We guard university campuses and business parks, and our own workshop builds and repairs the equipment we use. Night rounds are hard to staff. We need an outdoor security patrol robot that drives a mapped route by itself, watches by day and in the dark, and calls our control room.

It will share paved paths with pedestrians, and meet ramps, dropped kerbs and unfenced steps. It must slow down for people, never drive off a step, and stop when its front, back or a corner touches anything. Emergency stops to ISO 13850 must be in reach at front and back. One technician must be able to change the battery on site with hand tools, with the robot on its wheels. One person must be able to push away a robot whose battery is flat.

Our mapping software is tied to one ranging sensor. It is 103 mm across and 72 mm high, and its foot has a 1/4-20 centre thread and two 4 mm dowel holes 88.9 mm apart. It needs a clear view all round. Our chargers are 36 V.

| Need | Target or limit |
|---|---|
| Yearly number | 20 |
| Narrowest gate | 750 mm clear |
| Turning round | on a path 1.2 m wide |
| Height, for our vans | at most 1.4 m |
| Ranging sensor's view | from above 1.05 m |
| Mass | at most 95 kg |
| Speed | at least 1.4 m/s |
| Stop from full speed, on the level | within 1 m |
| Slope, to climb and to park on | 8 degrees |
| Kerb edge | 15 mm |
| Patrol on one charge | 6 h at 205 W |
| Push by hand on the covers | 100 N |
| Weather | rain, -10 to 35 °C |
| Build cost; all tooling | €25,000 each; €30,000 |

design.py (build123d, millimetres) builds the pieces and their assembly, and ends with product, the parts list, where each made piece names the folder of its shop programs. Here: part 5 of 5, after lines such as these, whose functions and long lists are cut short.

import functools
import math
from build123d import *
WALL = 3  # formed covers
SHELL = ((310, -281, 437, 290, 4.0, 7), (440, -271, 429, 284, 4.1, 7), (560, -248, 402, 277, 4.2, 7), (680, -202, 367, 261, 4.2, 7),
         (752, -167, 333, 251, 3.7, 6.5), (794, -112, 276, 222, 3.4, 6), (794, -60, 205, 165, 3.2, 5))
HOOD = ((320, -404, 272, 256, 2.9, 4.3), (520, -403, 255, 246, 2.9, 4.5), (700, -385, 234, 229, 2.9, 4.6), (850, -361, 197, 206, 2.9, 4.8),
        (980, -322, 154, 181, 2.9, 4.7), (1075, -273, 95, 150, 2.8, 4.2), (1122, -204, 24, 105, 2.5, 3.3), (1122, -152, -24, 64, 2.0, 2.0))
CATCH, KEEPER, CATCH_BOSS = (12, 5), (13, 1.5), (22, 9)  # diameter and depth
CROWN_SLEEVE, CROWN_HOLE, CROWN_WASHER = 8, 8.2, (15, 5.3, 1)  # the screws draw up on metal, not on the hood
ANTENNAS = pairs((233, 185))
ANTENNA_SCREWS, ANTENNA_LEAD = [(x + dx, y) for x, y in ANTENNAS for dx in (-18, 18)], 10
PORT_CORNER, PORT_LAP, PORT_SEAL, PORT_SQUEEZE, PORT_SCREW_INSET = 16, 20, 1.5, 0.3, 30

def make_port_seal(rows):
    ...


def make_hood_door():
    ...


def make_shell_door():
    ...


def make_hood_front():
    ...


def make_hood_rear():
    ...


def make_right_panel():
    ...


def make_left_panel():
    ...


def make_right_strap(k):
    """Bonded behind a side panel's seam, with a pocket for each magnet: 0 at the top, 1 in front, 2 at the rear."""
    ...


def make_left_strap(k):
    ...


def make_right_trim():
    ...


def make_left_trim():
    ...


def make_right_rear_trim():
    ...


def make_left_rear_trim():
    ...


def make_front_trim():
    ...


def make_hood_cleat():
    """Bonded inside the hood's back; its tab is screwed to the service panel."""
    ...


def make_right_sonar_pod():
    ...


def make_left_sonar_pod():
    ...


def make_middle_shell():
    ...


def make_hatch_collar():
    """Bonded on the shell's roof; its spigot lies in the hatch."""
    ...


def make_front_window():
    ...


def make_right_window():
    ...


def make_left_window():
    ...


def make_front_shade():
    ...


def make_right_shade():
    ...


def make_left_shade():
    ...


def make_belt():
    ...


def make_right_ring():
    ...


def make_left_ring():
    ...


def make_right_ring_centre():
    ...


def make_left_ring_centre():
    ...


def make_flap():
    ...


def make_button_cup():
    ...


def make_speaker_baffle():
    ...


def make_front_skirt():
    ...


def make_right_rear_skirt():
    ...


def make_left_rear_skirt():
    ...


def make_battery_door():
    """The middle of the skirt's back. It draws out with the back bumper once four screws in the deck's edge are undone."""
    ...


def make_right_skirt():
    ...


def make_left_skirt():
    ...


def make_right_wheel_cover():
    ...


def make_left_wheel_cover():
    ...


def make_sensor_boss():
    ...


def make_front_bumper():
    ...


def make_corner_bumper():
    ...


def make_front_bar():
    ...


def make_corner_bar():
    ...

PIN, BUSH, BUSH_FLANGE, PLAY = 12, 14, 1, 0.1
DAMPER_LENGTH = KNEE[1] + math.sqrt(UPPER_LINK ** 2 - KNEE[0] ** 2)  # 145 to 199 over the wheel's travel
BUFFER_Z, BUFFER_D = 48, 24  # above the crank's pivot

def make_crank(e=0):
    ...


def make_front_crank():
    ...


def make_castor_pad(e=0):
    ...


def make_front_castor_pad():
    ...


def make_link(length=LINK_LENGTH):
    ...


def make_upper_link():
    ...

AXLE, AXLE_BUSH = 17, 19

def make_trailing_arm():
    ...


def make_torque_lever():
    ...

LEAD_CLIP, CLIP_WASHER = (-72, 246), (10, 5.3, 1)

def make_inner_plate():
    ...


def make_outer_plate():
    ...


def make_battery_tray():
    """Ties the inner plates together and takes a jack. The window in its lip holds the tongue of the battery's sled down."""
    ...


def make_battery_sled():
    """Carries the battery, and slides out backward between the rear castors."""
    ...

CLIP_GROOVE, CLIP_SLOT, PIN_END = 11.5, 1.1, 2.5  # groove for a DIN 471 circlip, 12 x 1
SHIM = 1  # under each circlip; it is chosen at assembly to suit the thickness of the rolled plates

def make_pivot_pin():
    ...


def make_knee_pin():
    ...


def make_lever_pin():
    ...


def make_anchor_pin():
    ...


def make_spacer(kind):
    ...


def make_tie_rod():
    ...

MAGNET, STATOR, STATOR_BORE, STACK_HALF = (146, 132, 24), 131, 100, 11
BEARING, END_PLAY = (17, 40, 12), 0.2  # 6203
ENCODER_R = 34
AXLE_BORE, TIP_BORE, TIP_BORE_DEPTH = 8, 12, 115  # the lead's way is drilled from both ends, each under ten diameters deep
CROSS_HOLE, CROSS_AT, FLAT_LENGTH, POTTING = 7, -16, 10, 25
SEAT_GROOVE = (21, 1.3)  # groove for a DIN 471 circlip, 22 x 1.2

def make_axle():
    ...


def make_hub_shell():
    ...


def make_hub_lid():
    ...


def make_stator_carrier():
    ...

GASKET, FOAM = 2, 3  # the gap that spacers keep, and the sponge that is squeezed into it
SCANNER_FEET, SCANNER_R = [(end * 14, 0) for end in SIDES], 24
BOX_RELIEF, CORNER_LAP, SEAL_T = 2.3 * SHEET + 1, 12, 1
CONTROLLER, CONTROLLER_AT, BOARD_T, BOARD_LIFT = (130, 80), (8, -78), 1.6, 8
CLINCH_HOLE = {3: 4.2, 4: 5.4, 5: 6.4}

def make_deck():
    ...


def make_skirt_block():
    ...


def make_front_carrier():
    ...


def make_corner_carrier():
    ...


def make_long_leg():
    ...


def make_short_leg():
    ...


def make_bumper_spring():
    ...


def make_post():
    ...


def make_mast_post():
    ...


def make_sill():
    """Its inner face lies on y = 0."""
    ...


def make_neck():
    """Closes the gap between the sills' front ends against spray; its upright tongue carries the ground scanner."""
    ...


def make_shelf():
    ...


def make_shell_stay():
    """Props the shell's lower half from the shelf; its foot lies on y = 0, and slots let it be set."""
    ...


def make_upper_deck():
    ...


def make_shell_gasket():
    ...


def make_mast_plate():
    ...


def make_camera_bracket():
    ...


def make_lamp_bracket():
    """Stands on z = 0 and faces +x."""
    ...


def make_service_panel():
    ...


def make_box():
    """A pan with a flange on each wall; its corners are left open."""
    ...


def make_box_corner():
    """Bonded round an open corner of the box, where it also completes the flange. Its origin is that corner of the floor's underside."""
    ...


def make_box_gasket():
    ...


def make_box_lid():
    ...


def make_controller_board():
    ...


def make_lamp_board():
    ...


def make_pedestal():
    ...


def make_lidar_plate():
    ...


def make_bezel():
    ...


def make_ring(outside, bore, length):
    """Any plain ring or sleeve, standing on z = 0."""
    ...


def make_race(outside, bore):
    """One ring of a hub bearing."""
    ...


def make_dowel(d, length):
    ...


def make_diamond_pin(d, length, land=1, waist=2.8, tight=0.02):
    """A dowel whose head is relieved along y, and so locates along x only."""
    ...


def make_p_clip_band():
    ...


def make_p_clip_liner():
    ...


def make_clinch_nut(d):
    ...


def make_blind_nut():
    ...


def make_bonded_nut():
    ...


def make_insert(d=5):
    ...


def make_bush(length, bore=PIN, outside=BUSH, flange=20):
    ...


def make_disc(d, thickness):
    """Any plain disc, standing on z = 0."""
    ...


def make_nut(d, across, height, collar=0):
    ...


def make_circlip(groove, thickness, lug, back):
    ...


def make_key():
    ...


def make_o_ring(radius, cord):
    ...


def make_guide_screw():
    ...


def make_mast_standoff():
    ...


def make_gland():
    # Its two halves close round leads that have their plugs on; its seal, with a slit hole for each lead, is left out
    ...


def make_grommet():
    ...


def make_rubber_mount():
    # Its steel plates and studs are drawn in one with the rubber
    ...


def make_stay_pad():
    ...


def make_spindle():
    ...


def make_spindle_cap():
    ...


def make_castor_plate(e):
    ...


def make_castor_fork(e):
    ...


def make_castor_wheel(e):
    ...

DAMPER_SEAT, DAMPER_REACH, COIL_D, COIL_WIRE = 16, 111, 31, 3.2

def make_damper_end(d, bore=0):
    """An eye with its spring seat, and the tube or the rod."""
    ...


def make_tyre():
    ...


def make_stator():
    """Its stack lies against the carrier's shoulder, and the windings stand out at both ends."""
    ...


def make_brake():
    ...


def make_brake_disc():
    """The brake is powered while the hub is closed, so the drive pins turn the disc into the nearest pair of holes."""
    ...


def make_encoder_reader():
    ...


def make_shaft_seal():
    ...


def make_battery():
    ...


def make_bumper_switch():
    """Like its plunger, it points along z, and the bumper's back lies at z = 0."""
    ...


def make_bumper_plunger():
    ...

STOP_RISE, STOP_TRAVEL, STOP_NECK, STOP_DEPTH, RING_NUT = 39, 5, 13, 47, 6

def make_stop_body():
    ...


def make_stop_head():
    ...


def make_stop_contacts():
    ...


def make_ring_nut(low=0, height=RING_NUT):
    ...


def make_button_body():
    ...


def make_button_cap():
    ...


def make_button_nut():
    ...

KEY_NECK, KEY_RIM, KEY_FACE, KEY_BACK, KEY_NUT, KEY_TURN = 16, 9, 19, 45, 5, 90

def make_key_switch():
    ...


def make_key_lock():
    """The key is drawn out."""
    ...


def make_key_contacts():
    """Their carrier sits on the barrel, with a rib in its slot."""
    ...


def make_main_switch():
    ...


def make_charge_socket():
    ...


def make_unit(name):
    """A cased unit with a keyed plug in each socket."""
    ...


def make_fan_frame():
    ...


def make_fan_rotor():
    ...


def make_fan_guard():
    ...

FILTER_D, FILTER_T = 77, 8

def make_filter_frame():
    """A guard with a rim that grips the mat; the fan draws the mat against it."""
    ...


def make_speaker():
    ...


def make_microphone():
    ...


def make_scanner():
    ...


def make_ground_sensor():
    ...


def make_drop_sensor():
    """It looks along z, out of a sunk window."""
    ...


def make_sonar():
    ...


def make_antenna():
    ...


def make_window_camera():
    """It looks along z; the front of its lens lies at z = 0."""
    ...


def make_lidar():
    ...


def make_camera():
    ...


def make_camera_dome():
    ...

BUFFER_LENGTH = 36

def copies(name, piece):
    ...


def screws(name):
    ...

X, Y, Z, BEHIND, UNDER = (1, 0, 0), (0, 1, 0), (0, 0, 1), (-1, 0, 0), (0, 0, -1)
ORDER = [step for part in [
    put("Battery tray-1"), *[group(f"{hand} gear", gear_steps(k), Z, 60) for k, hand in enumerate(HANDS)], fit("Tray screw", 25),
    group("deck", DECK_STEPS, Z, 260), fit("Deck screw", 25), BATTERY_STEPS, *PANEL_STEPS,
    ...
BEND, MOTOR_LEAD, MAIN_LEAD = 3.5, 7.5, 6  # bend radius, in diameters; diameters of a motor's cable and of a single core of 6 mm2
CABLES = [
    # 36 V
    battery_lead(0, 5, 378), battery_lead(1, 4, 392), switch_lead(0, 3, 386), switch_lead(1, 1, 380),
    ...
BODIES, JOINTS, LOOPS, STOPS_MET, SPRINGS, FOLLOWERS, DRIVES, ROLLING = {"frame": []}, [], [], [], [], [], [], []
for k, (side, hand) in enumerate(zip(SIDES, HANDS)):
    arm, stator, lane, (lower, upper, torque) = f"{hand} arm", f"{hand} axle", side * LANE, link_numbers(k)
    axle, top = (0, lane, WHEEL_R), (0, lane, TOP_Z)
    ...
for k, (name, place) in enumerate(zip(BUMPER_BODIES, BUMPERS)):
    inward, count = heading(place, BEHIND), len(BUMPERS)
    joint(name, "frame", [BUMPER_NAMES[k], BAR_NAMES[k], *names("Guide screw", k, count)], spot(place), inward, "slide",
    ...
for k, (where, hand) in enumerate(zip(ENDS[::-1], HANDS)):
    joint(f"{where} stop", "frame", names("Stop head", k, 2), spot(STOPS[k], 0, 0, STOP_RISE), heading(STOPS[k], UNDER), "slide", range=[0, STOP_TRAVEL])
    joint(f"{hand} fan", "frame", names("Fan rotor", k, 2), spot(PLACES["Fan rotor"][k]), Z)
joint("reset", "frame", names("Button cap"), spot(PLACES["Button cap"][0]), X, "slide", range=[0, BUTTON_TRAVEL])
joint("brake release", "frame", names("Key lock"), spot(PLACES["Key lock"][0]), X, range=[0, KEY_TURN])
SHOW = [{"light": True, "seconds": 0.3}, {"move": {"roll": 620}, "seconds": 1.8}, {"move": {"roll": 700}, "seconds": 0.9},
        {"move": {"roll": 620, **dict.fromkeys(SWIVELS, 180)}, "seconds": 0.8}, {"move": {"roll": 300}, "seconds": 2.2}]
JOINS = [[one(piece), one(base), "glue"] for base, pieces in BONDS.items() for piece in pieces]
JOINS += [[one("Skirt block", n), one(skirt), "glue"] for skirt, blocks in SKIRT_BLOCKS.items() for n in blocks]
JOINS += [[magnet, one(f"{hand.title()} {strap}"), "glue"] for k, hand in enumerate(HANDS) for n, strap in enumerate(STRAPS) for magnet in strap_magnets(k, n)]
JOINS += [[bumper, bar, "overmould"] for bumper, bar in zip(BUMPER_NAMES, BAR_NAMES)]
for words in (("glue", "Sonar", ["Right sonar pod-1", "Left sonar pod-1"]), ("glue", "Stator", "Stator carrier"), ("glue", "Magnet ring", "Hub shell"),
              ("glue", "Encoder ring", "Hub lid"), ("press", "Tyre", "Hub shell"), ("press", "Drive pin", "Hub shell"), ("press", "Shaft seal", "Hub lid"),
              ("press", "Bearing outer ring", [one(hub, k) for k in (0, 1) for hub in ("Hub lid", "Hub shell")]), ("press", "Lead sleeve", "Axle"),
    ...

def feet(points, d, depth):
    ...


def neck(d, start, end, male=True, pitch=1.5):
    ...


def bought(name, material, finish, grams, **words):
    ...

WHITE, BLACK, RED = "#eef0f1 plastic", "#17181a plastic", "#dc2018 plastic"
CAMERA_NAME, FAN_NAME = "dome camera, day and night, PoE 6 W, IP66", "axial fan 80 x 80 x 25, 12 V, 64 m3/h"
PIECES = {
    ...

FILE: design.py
    "Drop sensor": bought("optical distance switch, 50 to 500 mm, on while it sees the ground, 24 V 0.5 W, IP67", "pbt", "black plastic", 30, threads=feet(SCANNER_FEET, 4, 7)),
    "Window camera": bought("wide-angle day and night camera with a flange, 90 x 64 degrees, USB 5 V 1 W", "aluminium", "black paint", 70),
    "Ground sensor": bought("optical distance sensor 12 mm, with an output that opens at a jump in range, 24 V, IP67", "pbt", "black plastic", 20),
    "Sonar": bought("ultrasonic range sensor 24 mm, 24 V, IP67", "pbt", "black plastic", 12),
    "Antenna": bought("combined satellite and cellular antenna 70 x 58 x 26, IP67", "pc", BLACK, 150,
                      threads=feet([(x - ANTENNAS[0][0], 0) for x, _ in ANTENNA_SCREWS[:2]], 4, 7)),
    "Lidar": bought("16-line lidar 103 x 72, version with its connectors underneath, 12 V 8 W, IP67", "aluminium", "#0b0b0d paint", 830, threads=neck(6.35, 0, 7.1, False, 1.27)),
    "Camera": bought(CAMERA_NAME, "aluminium", "#0b0b0d paint", 750), "Camera dome": bought(CAMERA_NAME, "pc", "clear", 30),
}

if __name__ == "__main__":
    assembly = Compound(children=[
        Location() * make_hood_front(),  # Hood front-1
        Location() * make_hood_rear(),  # Hood rear-1
        Location() * make_right_panel(),  # Right panel-1
        Location() * make_left_panel(),  # Left panel-1
        Location() * make_right_strap(0),  # Right top strap-1
        Location() * make_left_strap(0),  # Left top strap-1
        Location() * make_right_strap(1),  # Right front strap-1
        Location() * make_left_strap(1),  # Left front strap-1
        Location() * make_right_strap(2),  # Right rear strap-1
        Location() * make_left_strap(2),  # Left rear strap-1
        Location() * make_front_trim(),  # Front trim-1
        Location() * make_middle_shell(),  # Middle shell-1
        Location() * make_front_skirt(),  # Front skirt-1
        Location() * make_right_rear_skirt(),  # Right rear skirt-1
        Location() * make_left_rear_skirt(),  # Left rear skirt-1
        Location() * make_battery_door(),  # Battery door-1
        Location() * make_hood_door(),  # Hood door-1
        Location() * make_shell_door(),  # Shell door-1
        Location() * make_front_shade(),  # Front shade-1
        Location() * make_right_shade(),  # Right shade-1
        Location() * make_left_shade(),  # Left shade-1
        Location() * make_port_seal(HOOD),  # Hood door seal-1
        Location() * make_port_seal(SHELL),  # Shell door seal-1
        *copies("Front bumper", make_front_bumper()),  # Front bumper
        *copies("Corner bumper", make_corner_bumper()),  # Corner bumper
        Location() * make_right_trim(),  # Right trim-1
        Location() * make_left_trim(),  # Left trim-1
        Location() * make_right_rear_trim(),  # Right rear trim-1
        Location() * make_left_rear_trim(),  # Left rear trim-1
        Location() * make_hatch_collar(),  # Hatch collar-1
        Location() * make_right_skirt(),  # Right skirt-1
        Location() * make_left_skirt(),  # Left skirt-1
        Location() * make_right_wheel_cover(),  # Right wheel cover-1
        Location() * make_left_wheel_cover(),  # Left wheel cover-1
        Location() * make_belt(),  # Belt-1
        *copies("Rear bumper", make_corner_bumper()),  # Rear bumper
        *copies("Back bumper", make_front_bumper()),  # Back bumper
        *copies("Front bar", make_front_bar()),  # Front bar
        *copies("Corner bar", make_corner_bar()),  # Corner bar
        Location() * make_front_window(),  # Front window-1
        Location() * make_right_window(),  # Right window-1
        Location() * make_left_window(),  # Left window-1
        Location() * make_right_ring(),  # Right ring-1
        Location() * make_left_ring(),  # Left ring-1
        Location() * make_hood_cleat(),  # Hood cleat-1
        *copies("Box corner", make_box_corner()),  # Box corner
        *copies("Skirt block", make_skirt_block()),  # Skirt block
        *copies("Front carrier", make_front_carrier()),  # Front carrier
        *copies("Corner carrier", make_corner_carrier()),  # Corner carrier
        *copies("Long leg", make_long_leg()),  # Long leg
        *copies("Short leg", make_short_leg()),  # Short leg
        Location() * make_flap(),  # Flap-1
        Location() * make_button_cup(),  # Button cup-1
        Location() * make_speaker_baffle(),  # Speaker baffle-1
        Location() * make_sensor_boss(),  # Sensor boss-1
        Location() * make_right_sonar_pod(),  # Right sonar pod-1
        Location() * make_left_sonar_pod(),  # Left sonar pod-1
        Location() * make_right_ring_centre(),  # Right ring centre-1
        Location() * make_left_ring_centre(),  # Left ring centre-1
        *copies("Crank", make_crank()),  # Crank
        *copies("Castor pad", make_castor_pad()),  # Castor pad
        *copies("Front crank", make_front_crank()),  # Front crank
        *copies("Front castor pad", make_front_castor_pad()),  # Front castor pad
        *copies("Link", make_link()),  # Link
        *copies("Upper link", make_upper_link()),  # Upper link
        *copies("Torque lever", make_torque_lever()),  # Torque lever
        *copies("Trailing arm", make_trailing_arm()),  # Trailing arm
        *copies("Inner plate", make_inner_plate()),  # Inner plate
        *copies("Outer plate", make_outer_plate()),  # Outer plate
        *copies("Inner spacer", make_spacer("inner")),  # Inner spacer
        *copies("Outer spacer", make_spacer("outer")),  # Outer spacer
        *copies("Arm spacer", make_spacer("arm")),  # Arm spacer
        *copies("Short spacer", make_spacer("short")),  # Short spacer
        *copies("Hub shell", make_hub_shell()),  # Hub shell
        *copies("Hub lid", make_hub_lid()),  # Hub lid
        *copies("Stator carrier", make_stator_carrier()),  # Stator carrier
        *copies("Post", make_post()),  # Post
        *copies("Mast post", make_mast_post()),  # Mast post
        Location() * make_upper_deck(),  # Upper deck-1
        Location() * make_mast_plate(),  # Mast plate-1
        *copies("Lidar plate", make_lidar_plate()),  # Lidar plate
        Location() * make_battery_tray(),  # Battery tray-1
        Location() * make_battery_sled(),  # Battery sled-1
        Location() * make_neck(),  # Neck-1
        *copies("Sill", make_sill()),  # Sill
        Location() * make_shelf(),  # Shelf-1
        *copies("Shell stay", make_shell_stay()),  # Shell stay
        Location() * make_camera_bracket(),  # Camera bracket-1
        *copies("Lamp bracket", make_lamp_bracket()),  # Lamp bracket
        Location() * make_box(),  # Electronics box-1
        Location() * make_box_lid(),  # Box lid-1
        Location() * make_deck(),  # Deck-1
        Location() * make_service_panel(),  # Service panel-1
        *copies("Pedestal", make_pedestal()),  # Pedestal
        *copies("Bezel", make_bezel()),  # Bezel
        *copies("Axle", make_axle()),  # Axle
        *copies("Knee pin", make_knee_pin()),  # Knee pin
        *copies("Pivot pin", make_pivot_pin()),  # Pivot pin
        *copies("Lever pin", make_lever_pin()),  # Lever pin
        *copies("Anchor pin", make_anchor_pin()),  # Anchor pin
        *copies("Tie rod", make_tie_rod()),  # Tie rod
        *copies("Bumper spring", make_bumper_spring()),  # Bumper spring
        Location() * make_shell_gasket(),  # Shell gasket-1
        Location() * make_box_gasket(),  # Box gasket-1
        *copies("Controller board", make_controller_board()),  # Controller board
        *copies("Ring lamp board", make_lamp_board()),  # Ring lamp board
        *copies("Infrared lamp board", make_lamp_board()),  # Infrared lamp board
        *screws("Hub screw"),  # Hub screw
        *screws("Brake screw"),  # Brake screw
        *screws("Reader screw"),  # Reader screw
        *screws("Pinch screw"),  # Pinch screw
        *screws("Axle set screw"),  # Axle set screw
        *screws("Pad screw"),  # Pad screw
        *screws("Castor bolt"),  # Castor bolt
        *screws("Tie screw"),  # Tie screw
        *screws("Tray screw"),  # Tray screw
        *screws("Battery screw"),  # Battery screw
        *screws("Deck screw"),  # Deck screw
        *screws("Post screw"),  # Post screw
        *screws("Skirt screw"),  # Skirt screw
        *screws("Carrier screw"),  # Carrier screw
        *screws("Scanner screw"),  # Scanner screw
        *screws("Lamp screw"),  # Lamp screw
        *screws("Panel screw"),  # Panel screw
        *screws("Stay screw"),  # Stay screw
        *screws("Box unit screw"),  # Box unit screw
        *screws("Shelf unit screw"),  # Shelf unit screw
        *screws("Lid screw"),  # Lid screw
        *screws("Board screw"),  # Board screw
        *screws("Lamp board screw"),  # Lamp board screw
        *screws("Shelf screw"),  # Shelf screw
        *screws("Upper deck screw"),  # Upper deck screw
        *screws("Mast screw"),  # Mast screw
        *screws("Mast plate screw"),  # Mast plate screw
        *screws("Fan screw"),  # Fan screw
        *screws("Bracket screw"),  # Bracket screw
        *screws("Shell screw"),  # Shell screw
        *screws("Antenna screw"),  # Antenna screw
        *screws("Speaker screw"),  # Speaker screw
        *screws("Cleat screw"),  # Cleat screw
        *screws("Camera screw"),  # Camera screw
        *screws("Pedestal screw"),  # Pedestal screw
        *screws("Lock screw"),  # Lock screw
        *screws("Guard screw"),  # Guard screw
        *screws("Lidar screw"),  # Lidar screw
        *screws("Leg screw"),  # Leg screw
        *screws("Junction screw"),  # Junction screw
        *screws("Window camera screw"),  # Window camera screw
        *screws("Sill screw"),  # Sill screw
        *screws("Neck screw"),  # Neck screw
        *screws("Sled screw"),  # Sled screw
        *screws("Clip screw"),  # Clip screw
        *screws("Ground scanner screw"),  # Ground scanner screw
        *screws("Drop sensor screw"),  # Drop sensor screw
        *screws("Door screw"),  # Door screw
        *copies("Guide screw", make_guide_screw()),  # Guide screw
        *copies("Box clinch nut", make_clinch_nut(4)),  # Box clinch nut
        *copies("Camera clinch nut", make_clinch_nut(4)),  # Camera clinch nut
        *copies("Panel clinch nut", make_clinch_nut(5)),  # Panel clinch nut
        *copies("Shelf clinch nut", make_clinch_nut(5)),  # Shelf clinch nut
        *copies("Board standoff", make_ring(CLINCH_HOLE[3], 3, BOARD_LIFT)),  # Board standoff
        *copies("Lamp standoff", make_ring(CLINCH_HOLE[3], 3, BOARD_LIFT)),  # Lamp standoff
        *copies("Block insert", make_insert()),  # Block insert
        *copies("Bearing inner ring", make_race(24.4, BEARING[0])),  # Bearing inner ring
        *copies("Bearing outer ring", make_race(BEARING[1], 24.5)),  # Bearing outer ring
        *copies("O-ring", make_o_ring(72.2, 2)),  # O-ring
        *copies("Drive pin", make_dowel(5, 12)),  # Drive pin
        *copies("Lidar dowel", make_dowel(4, 12)),  # Lidar dowel
        *copies("Diamond pin", make_diamond_pin(4, 12)),  # Diamond pin
        *copies("P-clip band", make_p_clip_band()),  # P-clip band
        *copies("P-clip liner", make_p_clip_liner()),  # P-clip liner
        *copies("Clip washer", make_ring(*CLIP_WASHER)),  # Clip washer
        *copies("Castor nut", make_nut(8, 13, 6.8, 2.4)),  # Castor nut
        *copies("Switch nut", make_nut(12, 18, 6)),  # Switch nut
        *copies("Mount nut", make_nut(4, 7, 3.2, 1.8)),  # Mount nut
        *copies("Box nut", make_nut(4, 7, 3.2, 1.8)),  # Box nut
        *copies("Lidar seal", make_o_ring(52.7, 3)),  # Lidar seal
        *copies("Axle circlip", make_circlip(CLIP_GROOVE, 1, 3.3, 1.8)),  # Axle circlip
        *copies("Knee circlip", make_circlip(CLIP_GROOVE, 1, 3.3, 1.8)),  # Knee circlip
        *copies("Pivot circlip", make_circlip(CLIP_GROOVE, 1, 3.3, 1.8)),  # Pivot circlip
        *copies("Lever circlip", make_circlip(CLIP_GROOVE, 1, 3.3, 1.8)),  # Lever circlip
        *copies("Anchor circlip", make_circlip(CLIP_GROOVE, 1, 3.3, 1.8)),  # Anchor circlip
        *copies("Axle shim", make_ring(18, PIN, SHIM)),  # Axle shim
        *copies("Knee shim", make_ring(18, PIN, SHIM)),  # Knee shim
        *copies("Pivot shim", make_ring(18, PIN, SHIM)),  # Pivot shim
        *copies("Lever shim", make_ring(18, PIN, SHIM)),  # Lever shim
        *copies("Anchor shim", make_ring(18, PIN, SHIM)),  # Anchor shim
        *copies("Carrier circlip", make_circlip(SEAT_GROOVE[0], 1.2, 4.2, 2.8)),  # Carrier circlip
        *copies("Arm bush", make_bush(9)),  # Arm bush
        *copies("Axle bush", make_bush(9, AXLE, AXLE_BUSH, 25)),  # Axle bush
        *copies("Crank bush", make_bush(12)),  # Crank bush
        *copies("Link bush", make_bush(7)),  # Link bush
        *copies("Key", make_key()),  # Key
        *copies("Lead sleeve", make_ring(CROSS_HOLE + 0.2, 6, 8)),  # Lead sleeve
        *copies("Potting", make_ring(AXLE_BORE - 0.1, MOTOR_LEAD + 0.1, POTTING)),  # Potting
        *copies("Mount seal", make_ring(7, 4.5, SEAL_T)),  # Mount seal
        *copies("Floor nut", make_blind_nut()),  # Floor nut
        *copies("Door washer", make_ring(10, 5.2, PORT_SEAL)),  # Door washer
        *copies("Door nut", make_bonded_nut()),  # Door nut
        *copies("Lid spacer", make_ring(8, 4.3, GASKET)),  # Lid spacer
        *copies("Shell spacer", make_ring(10, 5.3, GASKET)),  # Shell spacer
        *copies("Shell seal", make_ring(9, 5.7, SEAL_T)),  # Shell seal
        *copies("Crown sleeve", make_ring(CROWN_SLEEVE, CROWN_WASHER[1], WALL)),  # Crown sleeve
        *copies("Crown washer", make_ring(*CROWN_WASHER)),  # Crown washer
        *copies("Panel magnet", make_disc(*CATCH)),  # Panel magnet
        *copies("Keeper", make_disc(*KEEPER)),  # Keeper
        *copies("Spindle", make_spindle()),  # Spindle
        *copies("Spindle cap", make_spindle_cap()),  # Spindle cap
        *copies("Spindle nut", make_nut(8, 13, 4)),  # Spindle nut
        *copies("Stay pad", make_stay_pad()),  # Stay pad
        *copies("Fan guard", make_fan_guard()),  # Fan guard
        *copies("Filter frame", make_filter_frame()),  # Filter frame
        *copies("Filter mat", make_disc(FILTER_D, FILTER_T)),  # Filter mat
        *copies("Key switch", make_key_switch()),  # Key switch
        *copies("Key lock", make_key_lock()),  # Key lock
        *copies("Key switch nut", make_ring_nut(-2 - KEY_NUT, KEY_NUT)),  # Key switch nut
        *copies("Key contacts", make_key_contacts()),  # Key contacts
        *copies("Button body", make_button_body()),  # Button body
        *copies("Button cap", make_button_cap()),  # Button cap
        *copies("Button nut", make_button_nut()),  # Button nut
        *copies("Shaft seal", make_shaft_seal()),  # Shaft seal
        *copies("Buffer", make_ring(BUFFER_D, PIN - 0.2, BUFFER_LENGTH)),  # Buffer
        *copies("Tyre", make_tyre()),  # Tyre
        *copies("Stator", make_stator()),  # Stator
        *copies("Magnet ring", make_ring(*MAGNET)),  # Magnet ring
        *copies("Brake", make_brake()),  # Brake
        *copies("Brake disc", make_brake_disc()),  # Brake disc
        *copies("Encoder ring", make_ring(2 * ENCODER_R + 8, 2 * ENCODER_R - 8, 2)),  # Encoder ring
        *copies("Encoder reader", make_encoder_reader()),  # Encoder reader
        *copies("Damper tube", make_damper_end(22, 8.1)),  # Damper tube
        *copies("Damper rod", make_damper_end(8)),  # Damper rod
        *copies("Damper spring", make_ring(COIL_D, COIL_D - 2 * COIL_WIRE, DAMPER_LENGTH - 2 * DAMPER_SEAT)),  # Damper spring
        *copies("Castor plate", make_castor_plate(0)),  # Castor plate
        *copies("Castor fork", make_castor_fork(0)),  # Castor fork
        *copies("Castor wheel", make_castor_wheel(0)),  # Castor wheel
        *copies("Front castor plate", make_castor_plate(1)),  # Front castor plate
        *copies("Front castor fork", make_castor_fork(1)),  # Front castor fork
        *copies("Front castor wheel", make_castor_wheel(1)),  # Front castor wheel
        *copies("Battery", make_battery()),  # Battery
        *copies("Bumper switch", make_bumper_switch()),  # Bumper switch
        *copies("Bumper plunger", make_bumper_plunger()),  # Bumper plunger
        *copies("Stop button", make_stop_body()),  # Stop button
        *copies("Stop head", make_stop_head()),  # Stop head
        *copies("Stop nut", make_ring_nut(-2 - RING_NUT)),  # Stop nut
        *copies("Stop contacts", make_stop_contacts()),  # Stop contacts
        *copies("Main switch", make_main_switch()),  # Main switch
        *copies("Charge socket", make_charge_socket()),  # Charge socket
        *copies("Ring nut", make_ring_nut()),  # Ring nut
        *copies("Gland", make_gland()),  # Gland
        *copies("Gland nut", make_nut(25, 32, 5)),  # Gland nut
        *copies("Grommet", make_grommet()),  # Grommet
        *copies("Rubber mount", make_rubber_mount()),  # Rubber mount
        *copies("Mast standoff", make_mast_standoff()),  # Mast standoff
        *copies("Right drive", make_unit("Right drive")),  # Right drive
        *copies("Converter 24 V", make_unit("Converter 24 V")),  # Converter 24 V
        *copies("Converter 12 V", make_unit("Converter 12 V")),  # Converter 12 V
        *copies("Contactor", make_unit("Contactor")),  # Contactor
        *copies("Safety controller", make_unit("Safety controller")),  # Safety controller
        *copies("Release unit", make_unit("Release unit")),  # Release unit
        *copies("Front junction", make_unit("Front junction")),  # Front junction
        *copies("Rear junction", make_unit("Rear junction")),  # Rear junction
        *copies("Sonar junction", make_unit("Sonar junction")),  # Sonar junction
        *copies("Fuse block", make_unit("Fuse block")),  # Fuse block
        *copies("Navigation computer", make_unit("Navigation computer")),  # Navigation computer
        *copies("Image processor", make_unit("Image processor")),  # Image processor
        *copies("Ethernet switch", make_unit("Ethernet switch")),  # Ethernet switch
        *copies("Router", make_unit("Router")),  # Router
        *copies("Satellite receiver", make_unit("Satellite receiver")),  # Satellite receiver
        *copies("Amplifier", make_unit("Amplifier")),  # Amplifier
        *copies("Distribution block", make_unit("Distribution block")),  # Distribution block
        *copies("Stop junction", make_unit("Stop junction")),  # Stop junction
        *copies("Left drive", make_unit("Left drive")),  # Left drive
        *copies("Fan frame", make_fan_frame()),  # Fan frame
        *copies("Fan rotor", make_fan_rotor()),  # Fan rotor
        *copies("Speaker", make_speaker()),  # Speaker
        *copies("Microphone", make_microphone()),  # Microphone
        *copies("Scanner", make_scanner()),  # Scanner
        *copies("Ground scanner", make_scanner()),  # Ground scanner
        *copies("Drop sensor", make_drop_sensor()),  # Drop sensor
        *copies("Window camera", make_window_camera()),  # Window camera
        *copies("Ground sensor", make_ground_sensor()),  # Ground sensor
        *copies("Sonar", make_sonar()),  # Sonar
        *copies("Antenna", make_antenna()),  # Antenna
        *copies("Lidar", make_lidar()),  # Lidar
        *copies("Camera", make_camera()),  # Camera
        *copies("Camera dome", make_camera_dome()),  # Camera dome
    ])

    product = {
        "name": "Outdoor security patrol robot",
        "yearly": 20,
        "pieces": PIECES,

        "bodies": BODIES,
        "joins": JOINS,
        "joints": JOINTS,
        "loops": LOOPS,
        "stops": STOPS_MET,
        "springs": SPRINGS,
        "followers": FOLLOWERS,
        "drives": DRIVES,
        "rolls": {"along": X, "wheels": ROLLING},  # it also steers, by the difference of its wheels' speeds
        # 36 V, 22 A, 42 A peak: battery, fuse block, main switch and back, all in single cores of 6 mm2 behind the 40 A main fuse. Branches of 2.5 mm2: the charge socket,
        #   ahead of the main switch; both converters; and the contactor with both servo drives, which are set to their motors' 7 A, 17 A peak.
        #   The fuses are electronic, so none is ever changed.
        #   Each drive feeds its motor (three phases of 1.5 mm2), 24 V brake and 5 V encoder by one hybrid cable through the hollow axle.
        # 24 V, 4 A, from its converter, by a lead each: the controller board (ring lamps and sonars, each behind a self-resetting fuse); and the release unit, which passes
        #   it on to each drive's logic, each brake and the safety controller (ground scanner, and by two junctions ground sensor, drop sensors and bumpers).
        # The safety controller has two ways to stop: each drive's safe torque off, and the contactor, which it watches by the mirror contact and closes through the precharge.
        #   Each input is live while all is well, so a broken lead stops the robot.
        #   Brakes and drives alike slow a wheel with 9 N m at most; the rear castors would lift at 11. From 1.6 m/s that takes 0.7 m, and 1.1 m down a ramp of 1:12.
        #     On steeper ground the speed is held to 0.8 m/s.
        #   Stop buttons, in series: both ways open and the brakes close, until the reset button is pressed.
        #   Level scanners: anything within 1.3 m in the way of travel cuts the speed to a crawl of 0.15 m/s; within 0.3 m, torque off and brakes on.
        #     In a turn on the spot, anything within 0.6 m of the robot's centre does the same as the stop field.
        #   Ground scanner, 1.15 m ahead over the whole width, and ground sensor: a step of over 40 mm, up or down, takes the torque off and closes the brakes.
        #     The ground scanner's other output cuts the speed to a crawl at a step of over 15 mm, until the rear castors have passed it.
        #     Backward, and for the first metre after a stop or a turn, the robot only crawls.
        #   Drop sensors, all round: when one loses the ground by 60 mm, torque off and brakes on, within 20 mm from a crawl.
        #   Bumpers: torque off and brakes on. From a crawl that takes 10 mm, 4 of slide and 6 of foam.
        #   After a step, a drop or a touch the drives are enabled again only for a crawl away from it.
        #   Charge socket: the plug opens its pilot contact, which keeps the contactor open and the brakes closed.
        #   Key switch: it wakes the release unit's cells, even with the battery dead or the main switch off. The safety controller then opens the brakes, with the
        #     torque off, only while the key is held against its spring, both stop buttons are out and the robot is pushed at under 0.5 m/s.
        # 12 V, 16 A, from its converter by the distribution block: computers, router, amplifier (speaker, microphone), infrared lamps, fans, lidar,
        #   and the Ethernet switch, which powers dome camera and level scanners. The window cameras hang on the image processor's USB, the satellite receiver on the computer's.
        #   Each antenna has one coaxial lead to the satellite receiver and one to the router.
        # CAN joins the navigation computer, the distribution block, the controller board and the drives.
        "cables": CABLES,
        "order": ORDER,
        "show": SHOW,
        "spec": {"grams": 82000, "volts": 36, "watts": 205, "run_hours": 6},
    }
